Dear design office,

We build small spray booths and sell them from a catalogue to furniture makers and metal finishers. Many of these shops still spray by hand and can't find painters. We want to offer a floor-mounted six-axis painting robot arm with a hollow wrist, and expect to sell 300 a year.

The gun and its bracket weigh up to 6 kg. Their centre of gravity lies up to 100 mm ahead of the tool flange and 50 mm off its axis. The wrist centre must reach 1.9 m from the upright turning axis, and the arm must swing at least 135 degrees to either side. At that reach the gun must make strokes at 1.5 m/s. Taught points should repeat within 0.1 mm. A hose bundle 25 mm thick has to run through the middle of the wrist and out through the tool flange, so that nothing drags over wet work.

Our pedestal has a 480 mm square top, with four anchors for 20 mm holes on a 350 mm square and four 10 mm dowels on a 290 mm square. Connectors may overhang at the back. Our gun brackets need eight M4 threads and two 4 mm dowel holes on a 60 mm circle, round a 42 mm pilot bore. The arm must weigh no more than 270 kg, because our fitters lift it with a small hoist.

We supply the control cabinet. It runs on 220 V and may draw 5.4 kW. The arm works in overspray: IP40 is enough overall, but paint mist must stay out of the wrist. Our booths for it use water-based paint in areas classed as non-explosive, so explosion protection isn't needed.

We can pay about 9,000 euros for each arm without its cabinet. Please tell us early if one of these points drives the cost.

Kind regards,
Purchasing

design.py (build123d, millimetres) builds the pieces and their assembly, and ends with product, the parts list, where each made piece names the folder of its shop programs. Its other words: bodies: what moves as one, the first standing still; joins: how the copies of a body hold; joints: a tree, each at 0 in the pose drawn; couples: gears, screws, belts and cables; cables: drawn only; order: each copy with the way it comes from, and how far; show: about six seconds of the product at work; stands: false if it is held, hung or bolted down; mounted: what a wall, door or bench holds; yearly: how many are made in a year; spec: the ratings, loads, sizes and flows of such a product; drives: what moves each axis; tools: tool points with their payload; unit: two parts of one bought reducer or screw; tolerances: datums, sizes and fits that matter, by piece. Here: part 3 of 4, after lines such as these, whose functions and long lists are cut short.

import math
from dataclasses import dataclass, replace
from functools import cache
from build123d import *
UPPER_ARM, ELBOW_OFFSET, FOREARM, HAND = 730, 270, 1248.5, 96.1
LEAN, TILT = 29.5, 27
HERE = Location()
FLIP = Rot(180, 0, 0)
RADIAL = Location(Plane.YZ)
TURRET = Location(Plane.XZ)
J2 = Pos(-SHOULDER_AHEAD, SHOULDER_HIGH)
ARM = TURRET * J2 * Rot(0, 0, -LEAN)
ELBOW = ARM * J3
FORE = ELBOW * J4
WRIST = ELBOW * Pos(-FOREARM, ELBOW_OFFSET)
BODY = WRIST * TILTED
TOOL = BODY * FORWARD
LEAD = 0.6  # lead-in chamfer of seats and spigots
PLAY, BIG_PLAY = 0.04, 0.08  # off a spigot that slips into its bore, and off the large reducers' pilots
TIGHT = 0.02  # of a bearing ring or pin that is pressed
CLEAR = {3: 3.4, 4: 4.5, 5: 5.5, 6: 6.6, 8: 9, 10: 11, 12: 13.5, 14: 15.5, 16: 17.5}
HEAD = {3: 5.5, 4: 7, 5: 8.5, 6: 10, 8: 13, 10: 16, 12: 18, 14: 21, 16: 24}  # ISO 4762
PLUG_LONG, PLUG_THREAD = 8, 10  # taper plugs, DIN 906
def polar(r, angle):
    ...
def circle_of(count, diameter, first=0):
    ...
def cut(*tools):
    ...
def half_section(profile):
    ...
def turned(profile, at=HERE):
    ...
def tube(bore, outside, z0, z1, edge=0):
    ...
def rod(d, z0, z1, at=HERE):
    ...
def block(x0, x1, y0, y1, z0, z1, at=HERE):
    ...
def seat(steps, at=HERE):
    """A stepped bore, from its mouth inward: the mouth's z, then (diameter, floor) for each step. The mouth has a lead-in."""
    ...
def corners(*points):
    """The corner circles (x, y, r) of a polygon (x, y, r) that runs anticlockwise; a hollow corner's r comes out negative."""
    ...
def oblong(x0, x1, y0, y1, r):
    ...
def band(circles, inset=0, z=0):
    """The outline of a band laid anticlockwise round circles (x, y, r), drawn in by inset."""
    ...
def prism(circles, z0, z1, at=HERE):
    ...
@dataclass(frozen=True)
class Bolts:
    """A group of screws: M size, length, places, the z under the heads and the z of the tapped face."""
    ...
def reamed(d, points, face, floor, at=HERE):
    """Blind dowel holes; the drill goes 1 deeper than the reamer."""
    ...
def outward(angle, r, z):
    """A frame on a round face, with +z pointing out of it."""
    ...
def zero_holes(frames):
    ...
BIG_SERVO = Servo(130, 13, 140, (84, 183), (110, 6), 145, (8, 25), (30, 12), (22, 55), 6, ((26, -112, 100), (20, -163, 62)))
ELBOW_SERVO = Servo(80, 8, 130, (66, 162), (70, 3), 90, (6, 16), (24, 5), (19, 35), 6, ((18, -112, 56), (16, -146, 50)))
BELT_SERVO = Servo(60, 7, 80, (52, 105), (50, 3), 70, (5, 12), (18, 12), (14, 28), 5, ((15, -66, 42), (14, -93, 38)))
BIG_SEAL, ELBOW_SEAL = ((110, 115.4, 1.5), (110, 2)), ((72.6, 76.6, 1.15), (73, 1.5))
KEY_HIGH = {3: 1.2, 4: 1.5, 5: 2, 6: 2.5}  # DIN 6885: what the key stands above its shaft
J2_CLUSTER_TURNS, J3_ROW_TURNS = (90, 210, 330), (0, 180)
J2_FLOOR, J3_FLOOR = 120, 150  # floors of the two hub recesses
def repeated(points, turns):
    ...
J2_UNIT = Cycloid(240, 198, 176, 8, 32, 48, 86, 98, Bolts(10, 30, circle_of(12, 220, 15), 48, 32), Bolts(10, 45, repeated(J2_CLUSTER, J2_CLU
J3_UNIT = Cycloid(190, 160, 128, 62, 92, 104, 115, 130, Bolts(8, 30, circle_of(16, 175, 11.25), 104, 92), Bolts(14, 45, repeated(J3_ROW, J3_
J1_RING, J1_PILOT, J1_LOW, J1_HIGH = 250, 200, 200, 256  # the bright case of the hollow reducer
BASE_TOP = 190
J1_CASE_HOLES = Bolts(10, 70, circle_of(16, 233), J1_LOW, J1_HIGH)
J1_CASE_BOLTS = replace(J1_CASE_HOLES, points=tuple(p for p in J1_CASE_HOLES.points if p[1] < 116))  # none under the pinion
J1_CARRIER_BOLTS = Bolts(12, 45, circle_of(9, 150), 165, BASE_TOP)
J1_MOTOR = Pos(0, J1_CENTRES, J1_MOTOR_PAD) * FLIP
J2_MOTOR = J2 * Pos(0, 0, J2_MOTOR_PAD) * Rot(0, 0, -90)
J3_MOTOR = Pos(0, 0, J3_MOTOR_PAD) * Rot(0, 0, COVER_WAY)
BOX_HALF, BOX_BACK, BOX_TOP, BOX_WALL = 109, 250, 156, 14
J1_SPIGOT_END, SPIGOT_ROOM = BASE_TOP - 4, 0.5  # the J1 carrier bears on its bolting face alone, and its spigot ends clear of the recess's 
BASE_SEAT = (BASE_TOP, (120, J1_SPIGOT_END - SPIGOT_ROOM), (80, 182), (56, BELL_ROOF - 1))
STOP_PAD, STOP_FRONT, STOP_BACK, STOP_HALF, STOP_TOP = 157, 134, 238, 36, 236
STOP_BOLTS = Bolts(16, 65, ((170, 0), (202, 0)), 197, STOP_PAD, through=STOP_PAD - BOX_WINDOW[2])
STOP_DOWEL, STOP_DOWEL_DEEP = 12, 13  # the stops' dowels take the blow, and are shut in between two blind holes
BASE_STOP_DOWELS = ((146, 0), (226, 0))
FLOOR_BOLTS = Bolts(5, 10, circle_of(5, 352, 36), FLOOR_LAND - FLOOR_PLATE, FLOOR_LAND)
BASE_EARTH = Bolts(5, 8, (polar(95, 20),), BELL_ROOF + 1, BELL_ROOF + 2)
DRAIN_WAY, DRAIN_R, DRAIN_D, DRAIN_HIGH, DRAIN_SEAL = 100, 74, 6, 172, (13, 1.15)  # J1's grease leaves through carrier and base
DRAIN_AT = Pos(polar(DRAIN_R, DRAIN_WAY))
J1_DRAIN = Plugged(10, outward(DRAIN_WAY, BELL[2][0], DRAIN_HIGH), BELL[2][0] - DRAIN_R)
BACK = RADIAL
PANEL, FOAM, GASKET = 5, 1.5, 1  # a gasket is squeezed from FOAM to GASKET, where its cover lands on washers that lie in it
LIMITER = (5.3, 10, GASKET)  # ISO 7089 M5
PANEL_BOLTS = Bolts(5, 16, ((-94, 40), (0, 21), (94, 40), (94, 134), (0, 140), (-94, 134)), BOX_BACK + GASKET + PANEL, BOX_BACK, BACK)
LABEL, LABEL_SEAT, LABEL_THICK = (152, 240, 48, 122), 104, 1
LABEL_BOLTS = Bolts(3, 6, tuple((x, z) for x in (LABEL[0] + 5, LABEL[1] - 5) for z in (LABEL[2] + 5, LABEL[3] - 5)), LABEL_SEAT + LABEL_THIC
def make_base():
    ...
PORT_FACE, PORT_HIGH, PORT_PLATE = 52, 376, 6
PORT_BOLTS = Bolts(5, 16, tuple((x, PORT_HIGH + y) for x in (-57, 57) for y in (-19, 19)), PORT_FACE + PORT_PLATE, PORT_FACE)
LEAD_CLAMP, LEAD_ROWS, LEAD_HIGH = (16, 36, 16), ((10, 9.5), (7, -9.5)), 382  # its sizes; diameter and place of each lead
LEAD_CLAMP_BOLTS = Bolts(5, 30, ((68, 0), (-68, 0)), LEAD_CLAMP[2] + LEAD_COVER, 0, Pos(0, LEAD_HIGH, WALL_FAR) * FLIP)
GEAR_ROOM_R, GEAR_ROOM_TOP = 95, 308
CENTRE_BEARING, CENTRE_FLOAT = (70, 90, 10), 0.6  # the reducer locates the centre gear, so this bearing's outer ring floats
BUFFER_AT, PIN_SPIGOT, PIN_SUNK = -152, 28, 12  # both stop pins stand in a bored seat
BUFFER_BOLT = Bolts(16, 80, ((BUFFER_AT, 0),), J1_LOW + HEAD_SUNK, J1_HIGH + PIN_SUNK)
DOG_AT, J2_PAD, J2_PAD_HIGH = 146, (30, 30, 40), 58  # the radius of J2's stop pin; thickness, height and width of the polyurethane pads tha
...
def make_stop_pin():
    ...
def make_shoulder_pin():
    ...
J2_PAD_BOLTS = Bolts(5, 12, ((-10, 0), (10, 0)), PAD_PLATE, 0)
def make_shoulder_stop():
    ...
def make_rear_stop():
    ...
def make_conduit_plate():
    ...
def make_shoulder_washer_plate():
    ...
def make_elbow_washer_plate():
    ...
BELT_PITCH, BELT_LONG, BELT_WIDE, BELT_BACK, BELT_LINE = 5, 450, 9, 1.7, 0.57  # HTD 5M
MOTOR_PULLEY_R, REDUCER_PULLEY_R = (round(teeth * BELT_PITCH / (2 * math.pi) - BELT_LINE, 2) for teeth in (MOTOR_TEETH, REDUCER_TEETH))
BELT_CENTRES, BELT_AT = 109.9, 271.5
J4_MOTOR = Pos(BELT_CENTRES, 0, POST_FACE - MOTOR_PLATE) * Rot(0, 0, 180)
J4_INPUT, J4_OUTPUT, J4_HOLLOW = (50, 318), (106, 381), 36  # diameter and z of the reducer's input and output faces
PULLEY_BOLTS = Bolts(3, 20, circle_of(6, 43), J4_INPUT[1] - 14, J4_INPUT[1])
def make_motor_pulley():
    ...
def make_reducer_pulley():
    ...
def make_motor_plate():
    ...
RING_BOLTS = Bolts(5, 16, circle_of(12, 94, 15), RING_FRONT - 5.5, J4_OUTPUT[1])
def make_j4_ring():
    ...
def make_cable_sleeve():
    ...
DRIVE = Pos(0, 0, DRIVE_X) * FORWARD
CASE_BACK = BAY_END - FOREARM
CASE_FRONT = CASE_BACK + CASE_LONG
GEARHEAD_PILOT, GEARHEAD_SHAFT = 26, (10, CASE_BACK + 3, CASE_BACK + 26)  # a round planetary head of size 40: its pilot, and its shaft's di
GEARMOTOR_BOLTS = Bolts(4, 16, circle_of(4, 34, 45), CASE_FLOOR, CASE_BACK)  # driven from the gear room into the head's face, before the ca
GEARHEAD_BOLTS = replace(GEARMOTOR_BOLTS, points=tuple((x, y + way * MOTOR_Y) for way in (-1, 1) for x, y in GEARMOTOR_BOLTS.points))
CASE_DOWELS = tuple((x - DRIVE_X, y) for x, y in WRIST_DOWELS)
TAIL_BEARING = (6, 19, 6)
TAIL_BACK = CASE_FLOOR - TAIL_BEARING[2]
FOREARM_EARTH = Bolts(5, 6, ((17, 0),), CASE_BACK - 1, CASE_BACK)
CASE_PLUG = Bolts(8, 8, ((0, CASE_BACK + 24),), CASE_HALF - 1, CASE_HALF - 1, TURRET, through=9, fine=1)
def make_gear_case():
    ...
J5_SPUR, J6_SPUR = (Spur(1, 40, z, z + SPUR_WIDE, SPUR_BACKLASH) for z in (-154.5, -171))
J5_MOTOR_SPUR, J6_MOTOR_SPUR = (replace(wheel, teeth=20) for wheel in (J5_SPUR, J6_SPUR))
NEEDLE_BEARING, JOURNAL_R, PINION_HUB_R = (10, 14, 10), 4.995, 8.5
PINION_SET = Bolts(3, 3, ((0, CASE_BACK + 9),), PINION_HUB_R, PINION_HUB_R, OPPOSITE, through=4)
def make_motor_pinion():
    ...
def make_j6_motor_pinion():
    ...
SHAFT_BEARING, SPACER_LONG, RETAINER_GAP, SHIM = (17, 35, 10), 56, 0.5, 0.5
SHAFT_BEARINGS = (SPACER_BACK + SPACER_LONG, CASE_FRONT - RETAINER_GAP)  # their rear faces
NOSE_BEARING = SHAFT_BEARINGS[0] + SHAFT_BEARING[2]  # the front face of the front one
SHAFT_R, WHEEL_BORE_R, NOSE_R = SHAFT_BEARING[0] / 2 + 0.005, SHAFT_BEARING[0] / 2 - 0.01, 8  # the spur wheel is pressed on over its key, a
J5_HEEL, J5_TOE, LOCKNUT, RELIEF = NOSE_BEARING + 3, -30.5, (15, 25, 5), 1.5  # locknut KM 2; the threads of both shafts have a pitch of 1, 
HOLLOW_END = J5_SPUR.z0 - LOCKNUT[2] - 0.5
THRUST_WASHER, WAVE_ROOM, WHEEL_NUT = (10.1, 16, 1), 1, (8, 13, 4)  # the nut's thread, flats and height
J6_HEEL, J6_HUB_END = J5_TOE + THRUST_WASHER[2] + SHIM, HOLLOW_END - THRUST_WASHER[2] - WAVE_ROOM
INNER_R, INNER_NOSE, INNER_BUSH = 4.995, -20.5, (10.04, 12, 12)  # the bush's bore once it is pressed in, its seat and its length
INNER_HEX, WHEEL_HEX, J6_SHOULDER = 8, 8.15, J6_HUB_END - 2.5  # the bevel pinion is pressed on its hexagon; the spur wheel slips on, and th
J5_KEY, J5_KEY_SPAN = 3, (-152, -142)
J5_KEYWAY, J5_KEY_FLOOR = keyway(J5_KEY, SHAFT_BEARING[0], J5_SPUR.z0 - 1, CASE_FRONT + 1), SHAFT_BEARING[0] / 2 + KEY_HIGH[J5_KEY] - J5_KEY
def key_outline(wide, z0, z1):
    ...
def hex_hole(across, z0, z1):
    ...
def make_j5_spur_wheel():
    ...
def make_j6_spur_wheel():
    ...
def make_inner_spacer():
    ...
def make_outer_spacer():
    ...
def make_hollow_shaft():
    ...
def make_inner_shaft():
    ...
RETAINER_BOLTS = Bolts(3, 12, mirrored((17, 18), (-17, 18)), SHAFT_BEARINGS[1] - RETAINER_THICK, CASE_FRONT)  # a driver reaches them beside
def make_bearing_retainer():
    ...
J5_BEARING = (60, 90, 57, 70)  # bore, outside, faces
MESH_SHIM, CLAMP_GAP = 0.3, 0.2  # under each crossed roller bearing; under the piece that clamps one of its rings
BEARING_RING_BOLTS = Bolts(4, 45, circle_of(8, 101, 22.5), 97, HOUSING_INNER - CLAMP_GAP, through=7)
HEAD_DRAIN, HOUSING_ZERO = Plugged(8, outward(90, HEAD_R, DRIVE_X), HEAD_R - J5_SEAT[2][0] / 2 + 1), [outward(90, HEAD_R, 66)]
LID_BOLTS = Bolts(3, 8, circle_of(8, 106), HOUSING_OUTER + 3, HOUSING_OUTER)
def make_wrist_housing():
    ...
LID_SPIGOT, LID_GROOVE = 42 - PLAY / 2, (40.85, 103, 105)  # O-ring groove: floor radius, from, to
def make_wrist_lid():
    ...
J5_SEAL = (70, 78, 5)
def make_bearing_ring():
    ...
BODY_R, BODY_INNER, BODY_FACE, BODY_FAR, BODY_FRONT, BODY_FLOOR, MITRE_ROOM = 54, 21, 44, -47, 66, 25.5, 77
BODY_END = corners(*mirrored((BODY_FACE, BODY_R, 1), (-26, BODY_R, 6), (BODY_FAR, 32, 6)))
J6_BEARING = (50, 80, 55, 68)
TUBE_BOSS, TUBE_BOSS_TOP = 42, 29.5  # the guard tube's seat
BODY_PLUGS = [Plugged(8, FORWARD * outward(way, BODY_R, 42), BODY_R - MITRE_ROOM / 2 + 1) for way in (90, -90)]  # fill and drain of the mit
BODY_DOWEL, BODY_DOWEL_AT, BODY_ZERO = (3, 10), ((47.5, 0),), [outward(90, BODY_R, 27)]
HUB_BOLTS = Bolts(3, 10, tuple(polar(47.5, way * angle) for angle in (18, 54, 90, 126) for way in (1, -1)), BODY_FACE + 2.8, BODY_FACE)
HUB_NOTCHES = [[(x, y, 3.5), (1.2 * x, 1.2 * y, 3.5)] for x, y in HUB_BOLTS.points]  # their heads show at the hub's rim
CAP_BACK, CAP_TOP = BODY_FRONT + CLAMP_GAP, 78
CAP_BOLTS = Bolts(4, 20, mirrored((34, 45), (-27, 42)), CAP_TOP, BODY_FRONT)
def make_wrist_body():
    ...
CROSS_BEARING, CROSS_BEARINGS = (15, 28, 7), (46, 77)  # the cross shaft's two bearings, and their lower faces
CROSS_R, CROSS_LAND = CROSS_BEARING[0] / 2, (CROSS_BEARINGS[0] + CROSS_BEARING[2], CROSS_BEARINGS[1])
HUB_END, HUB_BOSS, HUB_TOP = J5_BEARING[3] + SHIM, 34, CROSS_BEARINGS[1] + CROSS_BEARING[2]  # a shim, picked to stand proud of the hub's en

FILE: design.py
J5_HUB = [(14, 42, 0.4), (MITRE_ROOM / 2 - PLAY / 2, 42, 0.4), (MITRE_ROOM / 2 - PLAY / 2, BODY_FACE), (BODY_R, BODY_FACE), (BODY_R, 50, LEAD), (J5_SEAL[0] / 2, 50), (J5_SEAL[0] / 2, J5_BEARING[2], 0.4), (30, J5_BEARING[2]), (30, HUB_END, 0.3),
          (HUB_BOSS / 2 - 0.01, HUB_END), (HUB_BOSS / 2 - 0.01, HUB_TOP, 0.4), (14, HUB_TOP, 0.4), (14, CROSS_LAND[1]), (12.5, CROSS_LAND[1]), (12.5, CROSS_LAND[0]), (14, CROSS_LAND[0])]
WHEEL_BOLTS = Bolts(3, 10, circle_of(8, 42, 22.5), HUB_END + 3, HUB_END)
MITRE_END, WHEEL_END = 33, 97  # the outer faces of the cross shaft's two gears
END_WASHER, J1_END_WASHER = 2.5, 5  # the hardened end washers bear on their hubs and stand clear of their shafts' ends
CROSS_SHAFT = [(0, MITRE_END + 0.3), (CROSS_R, MITRE_END + 0.3, 0.4), (CROSS_R, CROSS_LAND[0]), (9, CROSS_LAND[0]), (9, CROSS_LAND[1]), (CROSS_R, CROSS_LAND[1]), (CROSS_R, WHEEL_END - 0.3, 0.4), (0, WHEEL_END - 0.3)]
CROSS_BOLTS = (Bolts(4, 10, ((0, 0),), MITRE_END - END_WASHER, CROSS_SHAFT[0][1]), Bolts(4, 10, ((0, 0),), WHEEL_END + END_WASHER, CROSS_SHAFT[-1][1]))
CROSS_SHIMS = (CROSS_BEARINGS[0] - SHIM, HUB_TOP)


def make_j5_hub():
    return lathe_piece(J5_HUB, *HUB_BOLTS.passages(), *(prism(notch, HUB_BOLTS.seat, 51) for notch in HUB_NOTCHES), *WHEEL_BOLTS.tapped(), rod(BODY_DOWEL[0], BODY_FACE, 51, Pos(BODY_DOWEL_AT[0])))


CROSS_KEY, CROSS_KEY_LONG = 5, 12
KEY_FLOOR, CROSS_KEYS = CROSS_R + KEY_HIGH[CROSS_KEY] - CROSS_KEY, (CROSS_SHIMS[0] - CROSS_KEY_LONG, CROSS_SHIMS[1] + SHIM)
CROSS_KEYSEATS = [key_outline(CROSS_KEY, MITRE_END - 3, CROSS_SHIMS[0] + CROSS_KEY / 2), key_outline(CROSS_KEY, CROSS_KEYS[1] - CROSS_KEY / 2, WHEEL_END + 3)]  # open at the shaft's ends


def make_cross_shaft():
    return lathe_piece(CROSS_SHAFT, *(prism(outline, KEY_FLOOR, CROSS_R + 1, RADIAL) for outline in CROSS_KEYSEATS), *(hole for bolt in CROSS_BOLTS for hole in bolt.tapped()))


CAP_SEAT = (CAP_BACK, (J6_BEARING[1], J6_BEARING[3]), (72, 76.5), (57, CAP_TOP + 1))  # bearing, lip seal
CAP_ZERO = [outward(90, BODY_R, 72)]


def make_j6_cap():
    with BuildPart() as cap:
        extrude(Face(band(BODY_END, z=CAP_BACK)), CAP_TOP - CAP_BACK)
        cut(seat(CAP_SEAT), *CAP_BOLTS.passages(), *zero_holes(CAP_ZERO))
    return cap.part


FLANGE_R, FLANGE_BACK, FLANGE_TAIL, TOOL_PILOT = 37, 82, 44, (42, 84.5)
TOOL_FLANGE = [(18, FLANGE_TAIL, 0.4), (25, FLANGE_TAIL, LEAD), (25, J6_BEARING[3]), (27.5, J6_BEARING[3], 0.4), (27.5, FLANGE_BACK), (FLANGE_R, FLANGE_BACK, LEAD), (FLANGE_R, HAND, 1), (TOOL_PILOT[0] / 2, HAND, LEAD), (TOOL_PILOT[0] / 2, TOOL_PILOT[1]), (18, TOOL_PILOT[1])]
TOOL_HOLES, TOOL_DOWELS = Bolts(4, 6.5, circle_of(8, 60, 22.5), HAND, HAND), circle_of(2, 60)
MITRE_PHASE = 5  # half a tooth
MITRE_BOLTS = Bolts(3, 16, circle_of(6, 43, MITRE_PHASE), 35, FLANGE_TAIL)
FLANGE_ZERO = [outward(90, FLANGE_R, 89.5)]
GUARD_END, GUARD_GROOVE = TOOL_PILOT[1] + 5, (16.75, TUBE_BOSS_TOP, TUBE_BOSS_TOP + 1.6)  # the snap ring's groove: floor radius, from, to
GUARD_TUBE = [(15.5, BODY_INNER - 2, 0.8), (20, BODY_INNER - 2, 0.4), (20, BODY_INNER), (17.52, BODY_INNER), (17.52, TUBE_BOSS_TOP), (17.47, TUBE_BOSS_TOP), (17.47, GUARD_END, 0.5), (15.5, GUARD_END, 0.5)]


def make_tool_flange():
    return lathe_piece(TOOL_FLANGE, *TOOL_HOLES.tapped(), *reamed(4, TOOL_DOWELS, HAND, HAND - 6), *MITRE_BOLTS.tapped(), *zero_holes(FLANGE_ZERO))


def make_guard_tube():
    r, z0, z1 = GUARD_GROOVE
    return lathe_piece(GUARD_TUBE, turned(tube(2 * r, 40, z0, z1)))


# ---------------------------------------------------------------- bought parts, to their catalogue sizes
def screw(size, length):
    """ISO 4762."""
    head = HEAD[size] / 2
    with BuildPart() as part:
        revolve(half_section([(0, -length), (size / 2, -length, 0.4), (size / 2, 0), (head, 0), (head, size, size / 10), (0, size)]), Axis.Z)
        with BuildSketch(Plane.XY.offset(size)):
            RegularPolygon(0.4 * size, 6, major_radius=False)
        extrude(amount=-0.55 * size, mode=Mode.SUBTRACT)
    return part.part


def socketed(profile, top, across):
    with BuildPart() as part:
        revolve(half_section(profile), Axis.Z)
        with BuildSketch(Plane.XY.offset(top)):
            RegularPolygon(across / 2, 6, major_radius=False)
        extrude(amount=-0.8 * across, mode=Mode.SUBTRACT)
    return part.part


def set_screw(size, length):
    return socketed([(0, -length), (size / 2, -length, 0.4), (size / 2, 0), (0, 0)], 0, size / 2)


def plug(size, length):
    """A collared plug with a sealing ring in its collar."""
    return socketed([(0, -length), (size / 2, -length, 0.5), (size / 2, 0), (size / 2 + 2, 0), (size / 2 + 2, 3, 0.5), (0, 3)], 3, size / 2)


def taper_plug(size):
    """DIN 906; its taper is left out"""
    return set_screw(size, PLUG_LONG)


def ring(bore, outside, wide, edge=0):
    return turned(tube(bore, outside, 0, wide, edge))


def o_ring(bore, cord):
    return Solid.make_torus((bore + cord) / 2, cord / 2)


def wire_ring(bore, wire):
    """An open ring of spring wire, lying on z = 0."""
    return Solid.revolve(Face(Plane.XZ * Pos((bore + wire) / 2, wire / 2) * Wire.make_circle(wire / 2)), 350, Axis.Z)


def wave_washer(bore, outside, thick, high):
    """Flat wire in two turns of two and a half waves, crest on crest, standing on z = 0."""
    swing, rise = high / 2 - thick - 0.01, high / 2 + 0.01
    heights = {angle: swing * (1 - polar(1, 2.5 * angle)[0]) / 2 + rise * (1 - polar(1, 2.5 * min(max(angle - 288, 0), 72))[0]) / 2 for angle in range(0, 649, 12)}
    rims = [Edge.make_spline([(*polar(d / 2, angle), z) for angle, z in heights.items()]) for d in (bore, outside)]
    return Solid.extrude(Face.make_surface_from_curves(*rims), (0, 0, thick))

def locknut(thread, outside, high):
    """DIN 981."""
    return lathe_piece(tube(thread, outside, 0, high, 0.4), *(block(outside / 2 - 2, outside, -2, 2, 0, high, Rot(0, 0, turn)) for turn in range(0, 360, 90)))


def thin_nut(thread, across, high):
    """ISO 4035."""
    with BuildPart() as nut:
        with BuildSketch():
            RegularPolygon(across / 2, 6, major_radius=False)
            Circle(thread / 2, mode=Mode.SUBTRACT)
        extrude(amount=high)
    return nut.part


def lip_seal(shaft, outside, wide):
    r, big = shaft / 2, outside / 2
    wall = min(1.4, (big - r) / 3)
    return turned([(r + wall, 0), (big, 0, 0.5), (big, wide, 0.4), (big - wall, wide), (big - wall, wall), (r + 1.3 * wall, wall), (r + wall, wide - 0.5), (r, wide - 0.5), (r, wide - 1.5)])


def bearing_rings(bore, outside, wide, race=0):
    """The inner and the outer ring; the rolling parts count with the outer one, and may reach into a race of the inner."""
    r0, r1, half = bore / 2, outside / 2, wide / 2
    middle, rim = r0 + 0.32 * (r1 - r0), r1 - 0.32 * (r1 - r0)

    def parting(r, ends):
        balls = [(r, half - 2 * race), (r - race, half - race), (r - race, half + race), (r, half + 2 * race)] if race else []
        return [(r, ends), *balls, (r, wide - ends)]
    inner = [(r0, 0, 0.3), *parting(middle, 0), (r0, wide, 0.3)]
    outer = [(rim, 0.3), (rim, 0), (r1, 0, 0.3), (r1, wide, 0.3), (rim, wide), (rim, wide - 0.3), *parting(middle + 0.05, 0.3)[::-1]]
    return turned(inner), turned(outer)


def rotor_profile(m, gap):
    """Shaft, magnets, brake disc and encoder disc; with gap, the room for them."""
    journal, drum, rear = m.collar[0] / 2 + gap / 10, 0.27 * m.side + gap, -m.body
    return [(0, -m.cap[1] + 6 - gap), (0.3 * m.cap[0] + gap, -m.cap[1] + 6 - gap), (0.3 * m.cap[0] + gap, -m.cap[1] + 9 + gap), (journal / 2, -m.cap[1] + 9 + gap), (journal / 2, rear + 8 - gap), (drum, rear + 8 - gap), (drum, rear + 13 + gap), (journal, rear + 13 + gap),
            (journal, 0.68 * rear - gap / 10), (drum, 0.68 * rear - gap / 10), (drum, -m.flange - 6 + gap / 10), (journal, -m.flange - 6 + gap / 10), (journal, m.collar[1])]


def servo_case(m):
    half, waist = m.side / 2, (m.circle / 2 - HEAD[m.screw[0]] / 2 - 1) * math.sqrt(2) - m.side / 2
    octagon = corners(*((x, y, 2) for turn in range(0, 360, 90) for x, y in repeated(((half, -waist), (half, waist)), (turn,))))
    with BuildPart() as case:
        extrude(Face(band(oblong(-half, half, -half, half, m.side / 14))), -m.flange)
        extrude(Face(band(octagon)), -m.body)
        add([turned(tube(0, m.cap[0], -m.cap[1], -m.body + 5, 3)), turned([(0, 0), ((m.pilot[0] - PLAY) / 2, 0), ((m.pilot[0] - PLAY) / 2, m.pilot[1], LEAD), (0, m.pilot[1])])])
        add([turned([(0, 15), (d / 2 - 2, 15), (d / 2 - 2, reach - 10), (d / 2, reach - 10), (d / 2, reach, 1), (0, reach)], Pos(0, 0, z) * RADIAL) for d, z, reach in m.plugs])
        cut(*(block(half - 1.5, half + 1, y - 1.5, y + 1.5, 0.62 * -m.body, -m.flange - 5, Rot(0, 0, turn)) for turn in range(0, 360, 90) for y in (-0.6 * waist, 0, 0.6 * waist)))
        cut(turned(rotor_profile(m, 0.5) + [(0, m.collar[1])]), *m.bolts().passages())
    return case.part


def end_bolt(m, seat_z, size, length):
    return Bolts(size, length, ((0, 0),), seat_z, m.shaft[1])


def servo_rotor(m, bolt):
    (d, end), wide = m.shaft, m.key
    with BuildPart() as rotor:
        revolve(half_section(rotor_profile(m, 0) + [(d / 2 - 0.005, m.collar[1]), (d / 2 - 0.005, end, 0.5), (0, end)]), Axis.Z)
        add(block(d / 2 - 1.2, d / 2 + KEY_HIGH[wide], -wide / 2, wide / 2, m.collar[1] + 2, end - 2))
        cut(*bolt.tapped())
    return rotor.part


J1_END = end_bolt(BIG_SERVO, PINION_TEETH.z1 + J1_END_WASHER, 6, 25)
J2_END = end_bolt(BIG_SERVO, 110, 6, 70)
J3_END = end_bolt(ELBOW_SERVO, 88, 5, 65)
J4_END = end_bolt(BELT_SERVO, 28.5 + END_WASHER, 5, 12)


def input_gear(m, bolt, hub, teeth):
    """The reducer's input gear, keyed on the motor's shaft."""
    (d, end), spur = m.shaft, Spur(1.5, teeth, bolt.seat - 12, bolt.seat)
    shank = spur.tip - 3.6
    with BuildPart() as gear:
        revolve(half_section([(d / 2, m.collar[1], 0.5), (hub / 2, m.collar[1]), (hub / 2, end + 6, 2), (shank, end + 6), (shank, spur.z0), (spur.tip, spur.z0), (spur.tip, spur.z1), (CLEAR[bolt.size] / 2, spur.z1), (CLEAR[bolt.size] / 2, end + 1), (d / 2, end + 1)]), Axis.Z)
        cut(*spur.gaps(), keyway(m.key, d, 0, end))
    return gear.part


def reducer_case(u):
    r, inner, rib = (u.case - BIG_PLAY) / 2, u.case / 2 - 14, (u.seat + u.flange_top) / 2
    groove = [(r, u.seat - 13.3), (r - 1.9, u.seat - 13.3), (r - 1.9, u.seat - 10), (r, u.seat - 10)]
    return lathe_piece([(inner, u.back), (r, u.back, 1), *groove, (r, u.seat), (u.flange / 2, u.seat), (u.flange / 2, u.flange_top, 1), (r, u.flange_top), (r, u.case_top, 1), (inner, u.case_top), (inner, rib + 8), (inner - 5, rib + 8), (inner - 5, rib - 8), (inner, rib - 8)], *u.case_bolts.passages())


def reducer_carrier(u, hole, dowel):
    r, out, rib = u.case / 2 - 14.05, (u.output - BIG_PLAY) / 2, (u.seat + u.flange_top) / 2
    groove = [(32.3, u.face), (32.3, u.face - 1.5), (29.7, u.face - 1.5), (29.7, u.face)]  # inside the screws, so that their holes stay dry
    return lathe_piece([(hole / 2, u.back + 2), (r, u.back + 2), (r, rib - 8.05), (r - 5, rib - 8.05), (r - 5, rib + 8.05), (r, rib + 8.05), (r, u.case_top + 1), (out, u.case_top + 1), (out, u.face, LEAD), *groove, (hole / 2, u.face)],
                       *u.hub_bolts.tapped(), *reamed(HUB_DOWEL, dowel, u.face, u.face - HUB_DOWEL))


def j1_case():
    r = (J1_PILOT - BIG_PLAY) / 2
    return lathe_piece([(96, J1_LOW), (J1_RING / 2, J1_LOW, 1), (J1_RING / 2, J1_HIGH), (r, J1_HIGH), (r, 258.5), (r - 1.9, 258.5), (r - 1.9, 261.8), (r, 261.8), (r, 264, LEAD), (92, 264), (92, 220), (96, 220)], *J1_CASE_HOLES.passages())


def j1_carrier():
    spigot = (BASE_SEAT[1][0] - PLAY) / 2
    return lathe_piece([(31, J1_SPIGOT_END, 1), (spigot, J1_SPIGOT_END, LEAD), (spigot, BASE_TOP), (103, BASE_TOP), (103, 199.9), (95.95, 199.9), (95.95, 219.95), (91.95, 219.95), (91.95, 264.05), (94, 264.05), (94, 271.95),
                        (38.05, 271.95), (38.05, 235), (31, 235)], *J1_CARRIER_BOLTS.tapped(), rod(DRAIN_D, BASE_TOP, 273, DRAIN_AT))


def j1_input():
    return lathe_piece([(32, 235.05), (38, 235.05), (38, 272), (50, 272), (50, 284), (33.98, 284), (33.98, 287, 0.5), (32, 287)], *CENTRE_BOLTS.tapped())


def j4_housing():
    r, hub, out = (J4_PILOT - PLAY) / 2, J4_INPUT[0] / 2 + 0.05, J4_OUTPUT[0] / 2 + 0.05
    return lathe_piece([(hub, 324), (38, 324), (38, J4_PILOT_END), (r, J4_PILOT_END, LEAD), (r, J4_FACE), (J4_FLANGE / 2, J4_FACE, 0.4), (J4_FLANGE / 2, J4_FLANGE_END, 0.4), (out, J4_FLANGE_END), (out, 342), (hub, 342)],
                       *J4_CASE_BOLTS.passages(6), *(hole for port in J4_PORTS for hole in port.tapped()))


def j4_output():
    r, hub = (J4_OUTPUT[0] - PLAY) / 2, J4_INPUT[0] / 2 + 0.05
    return lathe_piece([(40.5, 342.05), (r, 342.05), (r, J4_OUTPUT[1], 0.5), (J4_HOLLOW / 2, J4_OUTPUT[1]), (J4_HOLLOW / 2, 376.05), (hub, 376.05), (hub, 358), (40.5, 358)], *RING_BOLTS.tapped())


def j4_wave_generator():
    r = (J4_INPUT[0] - PLAY) / 2
    return lathe_piece([(J4_HOLLOW / 2, J4_INPUT[1]), (r, J4_INPUT[1], 0.4), (r, 342.05), (40, 342.05), (40, 357.95), (r, 357.95), (r, 376), (J4_HOLLOW / 2, 376)], *PULLEY_BOLTS.tapped())


def belt():
    circles = [(0, 0, REDUCER_PULLEY_R), (BELT_CENTRES, 0, MOTOR_PULLEY_R)]
    return Solid.extrude(Face(band(circles, -BELT_BACK, BELT_AT), [band(circles, 0, BELT_AT)]), (0, 0, BELT_WIDE))


J5_MOTOR_LONG, J6_MOTOR_LONG = 162, 150
GEARMOTOR_PLUGS = ((-9, 0), (9, 0))


def gearmotor_case(long):
    """A square servo of frame 40 and its adapter, on a round planetary head of size 40 with four threads in its face."""
    z = CASE_BACK
    with BuildPart() as case:
        add(turned([(0, z - 39), (20, z - 39), (20, z), (GEARHEAD_PILOT / 2 - 0.02, z), (GEARHEAD_PILOT / 2 - 0.02, z + 2, 0.4), (0, z + 2)]))
        add(prism(oblong(-20, 20, -20, 20, 4), z - long + 8, z - 39))
        add([rod(12, z - long, z - long + 9, Pos(p)) for p in GEARMOTOR_PLUGS])
        cut(rod(12.1, z - 25, z + 3), rod(22, z - 32.05, z - 19.95), *GEARMOTOR_BOLTS.tapped())
    return case.part


def gearmotor_shaft():
    z, (d, shoulder, end) = CASE_BACK, GEARHEAD_SHAFT
    with BuildPart() as shaft:
        revolve(half_section([(0, z - 32), (10.5, z - 32), (10.5, z - 20), (6, z - 20), (6, shoulder), (d / 2 - 0.005, shoulder), (d / 2 - 0.005, end, 0.4), (0, end)]), Axis.Z)
        add(block(4, d / 2 + KEY_HIGH[3], -1.5, 1.5, shoulder + 2.5, end - 2.5))
    return shaft.part


J5_BEVELS, J6_BEVELS, MITRES = (1.25, 20, 64, 10), (1.25, 18, 45, 9), (2, 36, 36, 10)  # module, teeth of pinion and wheel, face width


def j5_bevel_pinion():
    bush = INNER_BUSH[1] / 2
    return bevel_gear(*J5_BEVELS, [(11, -42), (11, J5_HEEL), (NOSE_R, J5_HEEL, 0.4), (NOSE_R, -44), (bush, -44), (bush, J5_TOE), (7.9, J5_TOE)])


def j5_bevel_wheel():
    module, small, large, wide = J5_BEVELS
    back, web = HUB_END - DRIVE_X, WHEEL_BOLTS.seat - DRIVE_X
    gear = bevel_gear(module, large, small, wide, [(39.5, back), (HUB_BOSS / 2, back, 0.3), (HUB_BOSS / 2, web), (29.9, web)])
    return gear.cut(*WHEEL_BOLTS.on(Pos(0, 0, -DRIVE_X)).passages())


def j6_bevel_pinion():
    return bevel_gear(*J6_BEVELS, [(9, J6_HEEL), (3.9, J6_HEEL, 0.8), (3.9, -20.2)]).cut(hex_hole(INNER_HEX, J6_HEEL, -20))


def j6_bevel_wheel():
    """It lies on the lid's side of its pinion, and goes on through the lid."""
    module, small, large, wide = J6_BEVELS
    hub, end = DRIVE_X - CROSS_KEYS[1], DRIVE_X - WHEEL_END
    body = [(27, -15.5), (10.5, -15.5), (10.5, end), (CROSS_R, end), (CROSS_R, hub, 0.4), (10.5, hub), (10.5, hub - 0.5), (14, hub - 0.5), (14, -8.5), (18, -8.5)]
    return bevel_gear(module, large, small, wide, body).cut(keyway(CROSS_KEY, 2 * CROSS_R, end - 1, hub + 1))


def mitre_gear():
    hub = -CROSS_SHIMS[0]
    body = [(32, -40), (12.5, -40), (12.5, hub + 0.5), (10.5, hub + 0.5), (10.5, hub), (CROSS_R, hub, 0.4), (CROSS_R, -MITRE_END), (24.9, -MITRE_END)]
    return bevel_gear(*MITRES, body).cut(keyway(CROSS_KEY, 2 * CROSS_R, hub - 1, 1 - MITRE_END))


def ring_mitre_gear():
    floor = CLAMP_GAP - FLANGE_TAIL
    gear = bevel_gear(*MITRES, [(32, -40), (29, -40), (29, -J6_BEARING[2]), (25, -J6_BEARING[2], 0.4), (25, floor), (18, floor), (18, -MITRE_BOLTS.seat), (24.9, -MITRE_BOLTS.seat), (24.9, -33)])
    return gear.cut(*MITRE_BOLTS.on(FLIP * Rot(0, 0, -MITRE_PHASE)).passages())


FITTING_LONG, FITTING_TAIL, FITTING_FLOOR = 34, 10, 16


def conduit_fitting():
    """Its mouth locks the conduit and lets it swivel, and the insert in its tail grips the leads."""
    with BuildPart() as fitting:
        r, grip, mouth = CONDUIT_THREAD[0] / 2, CONDUIT_BORE / 2, CONDUIT / 2 + 0.1
        revolve(half_section([(grip, -FITTING_TAIL, 1), (r, -FITTING_TAIL, 0.8), (r, 0), (19, 0), (19, 16), (23, 16, 1), (23, FITTING_LONG, 3), (mouth, FITTING_LONG, 2), (mouth, FITTING_FLOOR), (grip, FITTING_FLOOR)]), Axis.Z)
        with BuildSketch():
            RegularPolygon(20.5, 6, major_radius=False)
            Circle(r, mode=Mode.SUBTRACT)
        extrude(amount=8)
    return fitting.part


def conduit_bush():
    """It is slit, and goes round the conduit; its hole squeezes it shut, and the ribs of its bore lock in the corrugations. They are left out"""
    bore, r = CONDUIT / 2 - 0.15, BUSH_D / 2 + 0.5
    return lathe_piece([(bore, -3, 2), (BUSH_COLLAR / 2, -3, 0.8), (BUSH_COLLAR / 2, 0), (r, 0), (r, 14, 1.5), (bore, 14, 2)])


def grommet():
    return lathe_piece([(EARTH_LEAD / 2 + 0.1, -2, 0.5), (6, -2, 0.5), (6, 0), (GROMMET_D / 2 + 0.2, 0), (GROMMET_D / 2 + 0.2, 10, 0.8), (EARTH_LEAD / 2 + 0.1, 10, 0.5)])


def buffer_pad():
    """The polyurethane block and its steel plate."""
    thick, high, wide = J2_PAD
    outline = oblong(-wide / 2, wide / 2, -high / 2, high / 2, 3)
    return [prism(outline, *faces).cut(*J2_PAD_BOLTS.passages(thick)) for faces in ((PAD_PLATE, thick), (0, PAD_PLATE))]


def lead_clamp():
    """A twin clamp for one power lead and one encoder lead; its two halves are drawn as one."""
    long, wide, high = LEAD_CLAMP
    with BuildPart() as clamp:
        extrude(Face(band(oblong(-long / 2, long / 2, -wide / 2, wide / 2, 2))), high)
        cut(rod(CLEAR[5], 0, high), *(rod(d + 0.2, -long, long, Pos(0, y, high / 2) * RADIAL) for d, y in LEAD_ROWS))
    return clamp.part


SOCKET_DEEP = 30


def socket(key):
    """A bulkhead housing with its insert, and behind it the frame that grips the leads. key: where its coding rib stands."""
    (wide, high), (across, up) = SOCKET_CUTOUT, SOCKET_SCREWS
    with BuildPart() as housing:
        extrude(Face(band(oblong(-46.5, 46.5, -21.5, 21.5, 3))), 4)
        extrude(Face(band(oblong(-36.5, 36.5, -21.5, 21.5, 4))), 26)
        extrude(Face(band(oblong(-wide / 2 + 1, wide / 2 - 1, -high / 2 + 1, high / 2 - 1, 3))), -SOCKET_DEEP)
        cut(prism(oblong(-32.5, 32.5, -17.5, 17.5, 2), 14, 27).cut(block(key - 2, key + 2, 14, 18, 0, 30)), *(rod(CLEAR[4], -1, 5, Pos(i * across / 2, j * up / 2)) for i in (-1, 1) for j in (-1, 1)))
    return housing.part


JUNCTION_SIZE = (26, 52, 46)


def junction_block():
    deep, wide, high = JUNCTION_SIZE
    with BuildPart() as part:
        extrude(Face(band(oblong(-deep / 2, deep / 2, -wide / 2, wide / 2, 3))), high)
        extrude(Face(band(oblong(-7, 7, -38, 38, 5))), JUNCTION_BOLTS.seat)
        cut(*JUNCTION_BOLTS.passages())
    return part.part


# ---------------------------------------------------------------- where the moving parts stand
def spin(angle):
    return Rot(0, 0, angle)


def at_z(z):
    return Pos(0, 0, z)


SHOULDER, SHAFTS, BEVEL_APEX = TURRET * J2, WRIST * DRIVE, BODY * at_z(DRIVE_X)
J1_ROTOR, J2_ROTOR, J3_ROTOR, J4_ROTOR = J1_MOTOR * spin(-90), TURRET * J2_MOTOR, ELBOW * J3_MOTOR, FORE * J4_MOTOR
J5_RATIO, J6_RATIO, SPUR_RATIO = J5_BEVELS[2] / J5_BEVELS[1], J6_BEVELS[2] / J6_BEVELS[1], J5_SPUR.teeth / J5_MOTOR_SPUR.teeth
J5_TURN, J6_TURN = 180 / J5_BEVELS[1] + TILT * J5_RATIO, 180 / J6_BEVELS[1] - TILT * J6_RATIO
J5_SHAFT, J6_SHAFT = SHAFTS * spin(J5_TURN), SHAFTS * spin(J6_TURN)
J5_MOTOR, J6_MOTOR = SHAFTS * Pos(0, MOTOR_Y), SHAFTS * Pos(0, -MOTOR_Y)
J5_ROTOR, J6_ROTOR = (motor * spin(180 / J5_MOTOR_SPUR.teeth - turn * SPUR_RATIO) for motor, turn in ((J5_MOTOR, J5_TURN), (J6_MOTOR, J6_TURN)))
STOP_DOWELS = [TURRET * Pos(*J2_STOP_DOWEL[0], J2_UNIT.seat), TURRET * REAR_STOP * Pos(*REAR_STOP_DOWEL[0], J2_UNIT.seat), *(Pos(x, y, STOP_PAD) for x, y in BASE_STOP_DOWELS)]
DOWELS = [*(SHAFTS * Pos(x, y, z) for z in (CASE_BACK, CASE_FRONT) for x, y in CASE_DOWELS), FORE * Pos(*RING_DOWEL[0], RING_FRONT), FORE * Pos(*NECK_DOWEL[0], ROOT_FRONT)]
HUB_DOWELS = [ARM * Pos(*J2_DOWEL[0], J2_UNIT.face), ELBOW * Pos(*J3_DOWEL[0], J3_UNIT.face)]
EARTHS = ((EARTH_BOLT, PANEL_AT), (ELBOW_EARTH, ELBOW), (FOREARM_EARTH, SHAFTS), (BASE_EARTH, HERE), (ARM_EARTH, ARM))
TAPER_PLUGS = [J1_DRAIN.at, TURRET * J2_DRAIN.at, ELBOW * J3_DRAIN.at]
SMALL_TAPER_PLUGS = [ARM * J3_FILL.at, WRIST * HEAD_DRAIN.at, *(BODY * plugged.at for plugged in BODY_PLUGS)]

# Each group of screws: its pattern, the frame of that pattern and the body that carries it.
SCREWS = {
    "Base stop screw": (STOP_BOLTS, HERE, "base"),
    "Name plate screw": (LABEL_BOLTS, HERE, "base"),
    "Connector plate screw": (PANEL_BOLTS, HERE, "base"),
    "Socket screw": (SOCKET_BOLTS, PANEL_AT, "base"),
    "Board screw": (BOARD_BOLTS, PANEL_AT, "base"),
    "Earth screw": (EARTH_BOLT, PANEL_AT, "base"),
    "Base earth screw": (BASE_EARTH, HERE, "base"),
    "Floor plate screw": (FLOOR_BOLTS, HERE, "base"),
    "J1 carrier screw": (J1_CARRIER_BOLTS, HERE, "base"),
    "J1 case screw": (J1_CASE_BOLTS, HERE, "turret"),
    "J1 stop screw": (BUFFER_BOLT, HERE, "turret"),
    "Centre gear screw": (CENTRE_BOLTS, HERE, "centre gear"),
    "J1 motor screw": (BIG_SERVO.bolts(), J1_MOTOR, "turret"),
    "J1 pinion screw": (J1_END, J1_ROTOR, "J1 rotor"),
    "J2 case screw": (J2_UNIT.case_bolts, SHOULDER, "turret"),
    "J2 motor screw": (BIG_SERVO.bolts(), J2_ROTOR, "turret"),
    "J2 input screw": (J2_END, J2_ROTOR, "J2 rotor"),
    "Shoulder stop screw": (J2_STOP_BOLTS, TURRET, "turret"),
    "Shoulder pad screw": (J2_PAD_BOLTS, TURRET * FRONT_PAD_AT, "turret"),
    "Rear stop screw": (REAR_STOP_BOLTS, TURRET * REAR_STOP, "turret"),
    "Rear pad screw": (J2_PAD_BOLTS, TURRET * REAR_PAD_AT, "turret"),
    "Lead clamp screw": (LEAD_CLAMP_BOLTS, TURRET, "turret"),
    "Conduit plate screw": (PORT_BOLTS, TURRET, "turret"),
    "J2 hub screw": (J2_UNIT.hub_bolts, ARM, "upper arm"),
    "J2 stop screw": (DOG_BOLT, ARM, "upper arm"),
    "Lower tie screw": (TIE_BOLTS[0], ARM, "upper arm"),
    "Upper tie screw": (TIE_BOLTS[1], ARM, "upper arm"),
    "Arm earth screw": (ARM_EARTH, ARM, "upper arm"),
    "J3 hub screw": (J3_UNIT.hub_bolts, ELBOW, "upper arm"),
    "J3 case screw": (J3_UNIT.case_bolts, ELBOW, "elbow"),
    "J3 motor screw": (ELBOW_SERVO.bolts(), J3_ROTOR, "elbow"),
    "J3 input screw": (J3_END, J3_ROTOR, "J3 rotor"),
    "Junction screw": (JUNCTION_BOLTS, ELBOW * JUNCTION, "elbow"),
    "Elbow earth screw": (ELBOW_EARTH, ELBOW, "elbow"),
    "J4 case screw": (J4_CASE_BOLTS, FORE, "elbow"),
    "J4 inlet screw": (J4_PORTS[0], FORE, "elbow"),
    "J4 outlet screw": (J4_PORTS[1], FORE, "elbow"),
    "J4 motor screw": (BELT_SERVO.bolts(), J4_ROTOR, "elbow"),
    "Motor plate screw": (PLATE_BOLTS, FORE, "elbow"),
    "Motor pulley screw": (J4_END, J4_ROTOR, "J4 rotor"),
    "Reducer pulley screw": (PULLEY_BOLTS, FORE, "J4 input"),
    "Far cover screw": (FAR_COVER.bolts, ELBOW * FAR_COVER.at, "elbow"),
    "Side cover screw": (SIDE_COVER.bolts, ELBOW * SIDE_COVER.at, "elbow"),
    "Rear cover screw": (REAR_COVER.bolts, ELBOW * REAR_COVER.at, "elbow"),
    "J4 ring screw": (RING_BOLTS, FORE, "forearm"),
    "Root screw": (ROOT_BOLTS, FORE, "forearm"),
    "Forearm screw": (NECK_BOLTS, FORE, "forearm"),
    "Long cover screw": (LONG_COVER.bolts, FORE * LONG_COVER.at, "forearm"),
    "Gearmotor screw": (GEARHEAD_BOLTS, SHAFTS, "forearm"),
    "Forearm earth screw": (FOREARM_EARTH, SHAFTS, "forearm"),
    "Retainer screw": (RETAINER_BOLTS, SHAFTS, "forearm"),
    "Gear case screw": (FOOT_BOLTS, FORE, "forearm"),
    "Wrist screw": (WRIST_BOLTS, FORE, "forearm"),
    "Bearing ring screw": (BEARING_RING_BOLTS, WRIST, "forearm"),
    "Wrist lid screw": (LID_BOLTS, WRIST, "forearm"),
    "J5 hub screw": (HUB_BOLTS, BODY, "wrist"),
    "J5 wheel screw": (WHEEL_BOLTS, BODY, "wrist"),
    "J6 cap screw": (CAP_BOLTS, TOOL, "wrist"),
    "Mitre end screw": (CROSS_BOLTS[0], BODY, "cross shaft"),
    "J6 wheel end screw": (CROSS_BOLTS[1], BODY, "cross shaft"),
    "Ring mitre screw": (MITRE_BOLTS, TOOL, "flange"),
}


def screws(name):
    bolts, frame, _ = SCREWS[name]
    piece = screw(bolts.size, bolts.length)
    return [frame * at * piece for at in bolts.places(bolts.seat)]


def seated(bolts):
    return bolts.places(bolts.seat)[0]


if __name__ == "__main__":
    fitting, large_motor, large_rotor = conduit_fitting(), servo_case(BIG_SERVO), servo_rotor(BIG_SERVO, J2_END)
    shoulder_washer, elbow_washer, needle_bearing = make_shoulder_washer_plate(), make_elbow_washer_plate(), ring(NEEDLE_BEARING[0] + 0.03, *NEEDLE_BEARING[1:], 0.4)
    grease_plug, large_o_ring, pinion_set, shoulder_pad, rubber_bush = plug(10, 8), at_z(BIG_SEAL[0][2] / 2) * o_ring(*BIG_SEAL[1]), set_screw(3, 3), buffer_pad(), conduit_bush()
    centre_bearing, shaft_bearing, tail_bearing = bearing_rings(*CENTRE_BEARING, 1), bearing_rings(*SHAFT_BEARING), bearing_rings(*TAIL_BEARING)

    cross_bearing, j5_bearing, j6_bearing = bearing_rings(*CROSS_BEARING), bearing_rings(*J5_BEARING[:2], 13), bearing_rings(*J6_BEARING[:2], 13)
    dowel, stop_dowel, hub_dowel = ring(0, *DOWEL, 0.5), ring(0, STOP_DOWEL, 2 * STOP_DOWEL_DEEP, 0.3), ring(0, HUB_DOWEL, 2 * HUB_DOWEL, 0.5)
    end_washer, standoff, thrust_washer, cross_shim = ring(4.3, 20, END_WASHER), ring(3, *STANDOFF), ring(*THRUST_WASHER), ring(15.1, 21, SHIM)
    cross_key, large_taper, small_taper = block(-CROSS_KEY / 2, CROSS_KEY / 2, 0, CROSS_KEY_LONG, 0, CROSS_KEY), taper_plug(10), taper_plug(8)
    twin_clamp, limiter, terminal = lead_clamp(), ring(*LIMITER), ring(5.3, 10, 1)
    assembly = Compound(children=[
        HERE * make_base(),  # Base-1
        HERE * make_base_stop(),  # Base stop-1
        *[at * at_z(-STOP_DOWEL_DEEP) * stop_dowel for at in STOP_DOWELS],  # Stop dowel
        at_z(FLOOR_BOLTS.seat) * make_floor_plate(),  # Floor plate-1
        DRAIN_AT * at_z(BASE_TOP - 0.45) * o_ring(10, 1.5),  # Drain O-ring-1
        *[at * large_taper for at in TAPER_PLUGS],  # Taper plug
        *[at * small_taper for at in SMALL_TAPER_PLUGS],  # Small taper plug
        TURRET * at_z(LABEL_SEAT) * make_name_plate(),  # Name plate-1
        BACK * at_z(BOX_BACK) * make_connector_gasket(),  # Connector gasket-1
        *[at * limiter for at in PANEL_BOLTS.places(PANEL_BOLTS.face)],  # Connector gasket washer
        PANEL_AT * make_connector_plate(),  # Connector plate-1
        PANEL_AT * Pos(*SOCKETS[0], PANEL) * socket(-22),  # Socket-1
        PANEL_AT * Pos(*SOCKETS[1], PANEL) * socket(10),  # Power socket-1
        *[PANEL_AT * Pos(x, y, PANEL) * FLIP * standoff for x, y in STANDOFFS],  # Standoff
        BOARD_FRAME * make_battery_board(),  # Battery board-1
        *[frame * seated(bolt) * at_z(-1) * terminal for bolt, frame in EARTHS],  # Earth terminal
        HERE * make_cable_tube(),  # Cable tube-1
        HERE * j1_carrier(),  # J1 carrier-1
        at_z(sum(TUBE_GROOVE[1:]) / 2) * o_ring(58, 2),  # Cable tube O-ring-1
        HERE * j1_case(),  # J1 case-1
        at_z(260.15) * o_ring(196, 2.5),  # J1 case O-ring-1
        HERE * j1_input(),  # J1 input-1
        HERE * make_centre_gear(),  # Centre gear-1
        at_z(GEAR_ROOM_TOP) * centre_bearing[0],  # Centre bearing inner-1
        at_z(GEAR_ROOM_TOP) * centre_bearing[1],  # Centre bearing outer-1
        at_z(329) * FLIP * lip_seal(CABLE_TUBE_D, 75, 8),  # Cable tube seal-1
        TURRET * make_turret(),  # Turret-1
        Pos(BUFFER_AT, 0, J1_LOW) * make_stop_pin(),  # Stop pin-1
        Pos(BUFFER_AT, 0, J1_LOW + 1) * ring(STOP_PIN_D - 1, *BUFFER, 1.5),  # J1 buffer-1
        TURRET * seated(DRUM_PLUG) * grease_plug,  # Grease plug-1
        J1_MOTOR * large_motor,  # Large motor-1
        J1_ROTOR * large_rotor,  # Large rotor-1
        J1_MOTOR * large_o_ring,  # Large motor O-ring-1
        J1_ROTOR * make_j1_pinion(),  # J1 pinion-1
        J1_ROTOR * at_z(PINION_TEETH.z1) * ring(6.6, 32, J1_END_WASHER),  # J1 end washer-1
        SHOULDER * reducer_case(J2_UNIT),  # J2 case-1
        SHOULDER * at_z(J2_UNIT.seat - 11.65) * o_ring(194, 2.5),  # J2 case O-ring-1
        J2_ROTOR * large_motor,  # Large motor-2
        J2_ROTOR * large_rotor,  # Large rotor-2
        J2_ROTOR * large_o_ring,  # Large motor O-ring-2
        J2_ROTOR * input_gear(BIG_SERVO, J2_END, 38, 14),  # J2 input gear-1
        TURRET * make_shoulder_stop(),  # Shoulder stop-1
        TURRET * REAR_STOP * make_rear_stop(),  # Rear stop-1
        *[TURRET * at * shoulder_pad[0] for at in (FRONT_PAD_AT, REAR_PAD_AT)],  # Shoulder pad
        *[TURRET * at * shoulder_pad[1] for at in (FRONT_PAD_AT, REAR_PAD_AT)],  # Shoulder pad plate
        *[TURRET * at * twin_clamp for at in LEAD_CLAMP_BOLTS.places(0)],  # Lead clamp
        TURRET * LEAD_CLAMP_BOLTS.at * at_z(LEAD_CLAMP[2]) * make_lead_cover(),  # Lead cover-1
        TURRET * at_z(PORT_FACE) * make_conduit_plate(),  # Conduit plate-1
        TURRET * Pos(0, PORT_HIGH, PORT_FACE + PORT_PLATE) * fitting,  # Conduit fitting-1
        ARM * reducer_carrier(J2_UNIT, 40, J2_DOWEL),  # J2 carrier-1
        ARM * at_z(J2_UNIT.face - 0.6) * o_ring(60, 2),  # J2 carrier O-ring-1
        ARM * make_upper_arm(),  # Upper arm-1
        *[ARM * at_z(J2_FLOOR) * spin(turn) * shoulder_washer for turn in J2_CLUSTER_TURNS],  # Shoulder washer plate
        ARM * seated(HUB_PLUG) * grease_plug,  # Grease plug-2
        ARM * Pos(0, DOG_AT, DOG_END) * make_shoulder_pin(),  # Shoulder pin-1
        *[at * at_z(-HUB_DOWEL) * hub_dowel for at in HUB_DOWELS],  # Hub dowel
        *[ARM * at * rubber_bush for at in BUSHES_AT],  # Conduit bush
        ARM * GROMMET_AT * grommet(),  # Earth grommet-1
        *[ELBOW * at_z(J3_FLOOR) * spin(turn) * elbow_washer for turn in J3_ROW_TURNS],  # Elbow washer plate
        ELBOW * reducer_carrier(J3_UNIT, 32, J3_DOWEL),  # J3 carrier-1
        ELBOW * at_z(J3_UNIT.face - 0.6) * o_ring(60, 2),  # J3 carrier O-ring-1
        ELBOW * reducer_case(J3_UNIT),  # J3 case-1
        ELBOW * at_z(J3_UNIT.seat - 11.65) * o_ring(156, 2.5),  # J3 case O-ring-1
        ELBOW * make_elbow_housing(),  # Elbow housing-1
        J3_ROTOR * servo_case(ELBOW_SERVO),  # J3 motor-1
        J3_ROTOR * servo_rotor(ELBOW_SERVO, J3_END),  # J3 rotor-1
        J3_ROTOR * at_z(ELBOW_SEAL[0][2] / 2) * o_ring(*ELBOW_SEAL[1]),  # J3 motor O-ring-1
        J3_ROTOR * input_gear(ELBOW_SERVO, J3_END, 30, 16),  # J3 input gear-1
        ELBOW * JUNCTION * junction_block(),  # Junction block-1
        ELBOW * Pos(*INLET, INLET_FACE) * fitting,  # Conduit fitting-2
        ELBOW * FAR_COVER.at * make_far_cover(),  # Far cover-1
        ELBOW * SIDE_COVER.at * make_side_cover(),  # Side cover-1
        ELBOW * REAR_COVER.at * make_rear_cover(),  # Rear cover-1
        FORE * j4_housing(),  # J4 reducer housing-1
        FORE * j4_wave_generator(),  # J4 wave generator-1
        FORE * j4_output(),  # J4 reducer output-1
        FORE * make_reducer_pulley(),  # Reducer pulley-1
        FORE * belt(),  # Belt-1
        FORE * at_z(POST_FACE - MOTOR_PLATE) * make_motor_plate(),  # Motor plate-1
        *[FORE * at * at_z(-PLATE_WASHER) * ring(6.4, 12, PLATE_WASHER) for at in PLATE_BOLTS.places(PLATE_BOLTS.seat)],  # Motor plate washer
        J4_ROTOR * servo_case(BELT_SERVO),  # J4 motor-1
        J4_ROTOR * servo_rotor(BELT_SERVO, J4_END),  # J4 rotor-1
        J4_ROTOR * make_motor_pulley(),  # Motor pulley-1
        J4_ROTOR * at_z(J4_END.seat - END_WASHER) * ring(5.3, 20, END_WASHER),  # Pulley end washer-1
        FORE * make_j4_ring(),  # J4 ring-1
        FORE * make_cable_sleeve(),  # Cable sleeve-1
        FORE * make_forearm_root(),  # Forearm root-1
        FORE * make_forearm_body(),  # Forearm body-1
        FORE * SEAM * make_long_gasket(),  # Long gasket-1
        *[FORE * SEAM * Pos(p) * limiter for p in LONG_COVER.bolts.points],  # Long gasket washer
        FORE * LONG_COVER.at * make_long_cover(),  # Long cover-1
        *[at * at_z(-DOWEL[1] / 2) * dowel for at in DOWELS],  # Dowel
        SHAFTS * make_gear_case(),  # Gear case-1
        SHAFTS * seated(CASE_PLUG) * plug(8, 8),  # Wrist grease plug-1
        J5_MOTOR * gearmotor_case(J5_MOTOR_LONG),  # J5 gearmotor-1
        J5_ROTOR * gearmotor_shaft(),  # J5 gearmotor shaft-1
        J6_MOTOR * gearmotor_case(J6_MOTOR_LONG),  # J6 gearmotor-1
        J6_ROTOR * gearmotor_shaft(),  # J6 gearmotor shaft-1
        J5_ROTOR * make_motor_pinion(),  # Motor pinion-1
        J6_ROTOR * make_j6_motor_pinion(),  # J6 motor pinion-1
        *[at * PINION_SET.places(8)[0] * pinion_set for at in (J5_ROTOR, J6_ROTOR)],  # Pinion set screw
        *[at * at_z(CASE_FRONT) * needle_bearing for at in (J5_MOTOR, J6_MOTOR)],  # Needle bearing
        J5_SHAFT * make_j5_spur_wheel(),  # J5 spur wheel-1
        J5_SHAFT * make_hollow_shaft(),  # Hollow shaft-1
        J5_SHAFT * j5_bevel_pinion(),  # J5 bevel pinion-1
        J5_SHAFT * RADIAL * at_z(J5_KEY_FLOOR) * prism(key_outline(J5_KEY, *J5_KEY_SPAN), 0, J5_KEY),  # J5 key-1
        J5_SHAFT * at_z(J5_SPUR.z0 - LOCKNUT[2]) * locknut(*LOCKNUT),  # Shaft locknut-1
        J5_SHAFT * make_inner_spacer(),  # Inner spacer-1
        SHAFTS * make_outer_spacer(),  # Outer spacer-1
        SHAFTS * at_z(NOSE_BEARING) * ring(29, SHAFT_BEARING[1] - 0.1, SHIM),  # Pinion shim-1
        J5_SHAFT * at_z(J5_TOE - INNER_BUSH[2]) * ring(INNER_BUSH[0], INNER_BUSH[1] + 2 * TIGHT, INNER_BUSH[2], 0.2),  # Shaft bush-1
        *[J5_SHAFT * at_z(z) * thrust_washer for z in (J5_TOE, HOLLOW_END - THRUST_WASHER[2])],  # Thrust washer
        *[SHAFTS * at_z(z) * shaft_bearing[0] for z in SHAFT_BEARINGS],  # Shaft bearing inner
        *[SHAFTS * at_z(z) * shaft_bearing[1] for z in SHAFT_BEARINGS],  # Shaft bearing outer
        SHAFTS * at_z(RETAINER_BOLTS.seat) * make_bearing_retainer(),  # Bearing retainer-1
        J6_SHAFT * make_j6_spur_wheel(),  # J6 spur wheel-1
        J6_SHAFT * make_inner_shaft(),  # Inner shaft-1
        J6_SHAFT * j6_bevel_pinion(),  # J6 bevel pinion-1
        J6_SHAFT * at_z(J6_HEEL - SHIM) * ring(*THRUST_WASHER[:2], SHIM),  # J6 pinion shim-1
        J6_SHAFT * at_z(J6_HUB_END - 0.2) * wave_washer(*THRUST_WASHER[:2], 0.2, WAVE_ROOM + 0.2),  # Wave washer-1
        J6_SHAFT * at_z(J6_SPUR.z0 - WHEEL_NUT[2]) * thin_nut(*WHEEL_NUT),  # J6 wheel nut-1
        SHAFTS * at_z(TAIL_BACK) * tail_bearing[0],  # Tail bearing inner-1
        SHAFTS * at_z(TAIL_BACK) * tail_bearing[1],  # Tail bearing outer-1
        WRIST * make_wrist_housing(),  # Wrist housing-1
        WRIST * make_wrist_lid(),  # Wrist lid-1
        WRIST * at_z(sum(LID_GROOVE[1:]) / 2) * o_ring(81, 1.5),  # Wrist lid O-ring-1
        WRIST * make_bearing_ring(),  # Bearing ring-1
        WRIST * at_z(51) * lip_seal(*J5_SEAL),  # J5 seal-1
        WRIST * at_z(J5_BEARING[2]) * j5_bearing[1],  # J5 bearing outer-1
        BODY * at_z(J5_BEARING[2]) * j5_bearing[0],  # J5 bearing inner-1
        WRIST * at_z(J5_BEARING[3]) * ring(83, J5_BEARING[1] - 0.1, MESH_SHIM),  # J5 mesh shim-1
        BODY * at_z(J5_BEARING[3]) * ring(J5_BEARING[0] + 0.05, 68, SHIM),  # J5 clamp shim-1
        BODY * Pos(*BODY_DOWEL_AT[0], BODY_FACE - BODY_DOWEL[1] / 2) * ring(0, *BODY_DOWEL, 0.3),  # Wrist dowel-1
        BODY * make_j5_hub(),  # J5 hub-1
        BEVEL_APEX * j5_bevel_wheel(),  # J5 bevel wheel-1
        BODY * make_wrist_body(),  # Wrist body-1
        BODY * make_cross_shaft(),  # Cross shaft-1
        *[BODY * at_z(z) * cross_bearing[0] for z in CROSS_BEARINGS],  # Cross bearing inner
        *[BODY * at_z(z) * cross_bearing[1] for z in CROSS_BEARINGS],  # Cross bearing outer
        *[BODY * at_z(z) * cross_shim for z in CROSS_SHIMS],  # Cross shim
        *[BODY * RADIAL * Pos(0, z, KEY_FLOOR) * cross_key for z in CROSS_KEYS],  # Cross key
        *[BODY * seated(bolt) * at_z(-END_WASHER) * end_washer for bolt in CROSS_BOLTS],  # Cross end washer
        BEVEL_APEX * FLIP * j6_bevel_wheel(),  # J6 bevel wheel-1
        BODY * FLIP * mitre_gear(),  # Mitre gear-1
        TOOL * make_guard_tube(),  # Guard tube-1
        TOOL * at_z(TUBE_BOSS_TOP) * wire_ring(2 * GUARD_GROOVE[0], 1.5),  # Snap ring-1
        TOOL * at_z(J6_BEARING[2] - MESH_SHIM) * ring(75.5, J6_BEARING[1] - 0.1, MESH_SHIM),  # J6 mesh shim-1
        TOOL * make_j6_cap(),  # J6 cap-1
        TOOL * at_z(76.5) * FLIP * lip_seal(55, 72, 8),  # J6 seal-1
        TOOL * at_z(J6_BEARING[2]) * j6_bearing[1],  # J6 bearing outer-1
        TOOL * at_z(J6_BEARING[2]) * j6_bearing[0],  # J6 bearing inner-1
        TOOL * spin(MITRE_PHASE) * FLIP * ring_mitre_gear(),  # Ring mitre gear-1
        TOOL * make_tool_flange(),  # Tool flange-1
        TOOL * at_z(TOOL_PILOT[1] + 4) * FLIP * lip_seal(35, TOOL_PILOT[0], 4),  # Guard tube seal-1
        *screws("Base stop screw"),  # Base stop screw
        *screws("Name plate screw"),  # Name plate screw
        *screws("Connector plate screw"),  # Connector plate screw
        *screws("Socket screw"),  # Socket screw
        *screws("Board screw"),  # Board screw
        *screws("Earth screw"),  # Earth screw
        *screws("Base earth screw"),  # Base earth screw
        *screws("Floor plate screw"),  # Floor plate screw
        *screws("J1 carrier screw"),  # J1 carrier screw
        *screws("J1 case screw"),  # J1 case screw
        *screws("J1 stop screw"),  # J1 stop screw
        *screws("Centre gear screw"),  # Centre gear screw
        *screws("J1 motor screw"),  # J1 motor screw
        *screws("J1 pinion screw"),  # J1 pinion screw
        *screws("J2 case screw"),  # J2 case screw
        *screws("J2 motor screw"),  # J2 motor screw
        *screws("J2 input screw"),  # J2 input screw
        *screws("Shoulder stop screw"),  # Shoulder stop screw
        *screws("Shoulder pad screw"),  # Shoulder pad screw
        *screws("Rear stop screw"),  # Rear stop screw
        *screws("Rear pad screw"),  # Rear pad screw
        *screws("Lead clamp screw"),  # Lead clamp screw
        *screws("Conduit plate screw"),  # Conduit plate screw
        *screws("J2 hub screw"),  # J2 hub screw
        *screws("J2 stop screw"),  # J2 stop screw
        *screws("Lower tie screw"),  # Lower tie screw
        *screws("Upper tie screw"),  # Upper tie screw
        *screws("Arm earth screw"),  # Arm earth screw
        *screws("J3 hub screw"),  # J3 hub screw
        *screws("J3 case screw"),  # J3 case screw
        *screws("J3 motor screw"),  # J3 motor screw
        *screws("J3 input screw"),  # J3 input screw
        *screws("Junction screw"),  # Junction screw
        *screws("Elbow earth screw"),  # Elbow earth screw
        *screws("J4 case screw"),  # J4 case screw
        *screws("J4 inlet screw"),  # J4 inlet screw
        *screws("J4 outlet screw"),  # J4 outlet screw
        *screws("J4 motor screw"),  # J4 motor screw
        *screws("Motor plate screw"),  # Motor plate screw
        *screws("Motor pulley screw"),  # Motor pulley screw
        *screws("Reducer pulley screw"),  # Reducer pulley screw
        *screws("Far cover screw"),  # Far cover screw
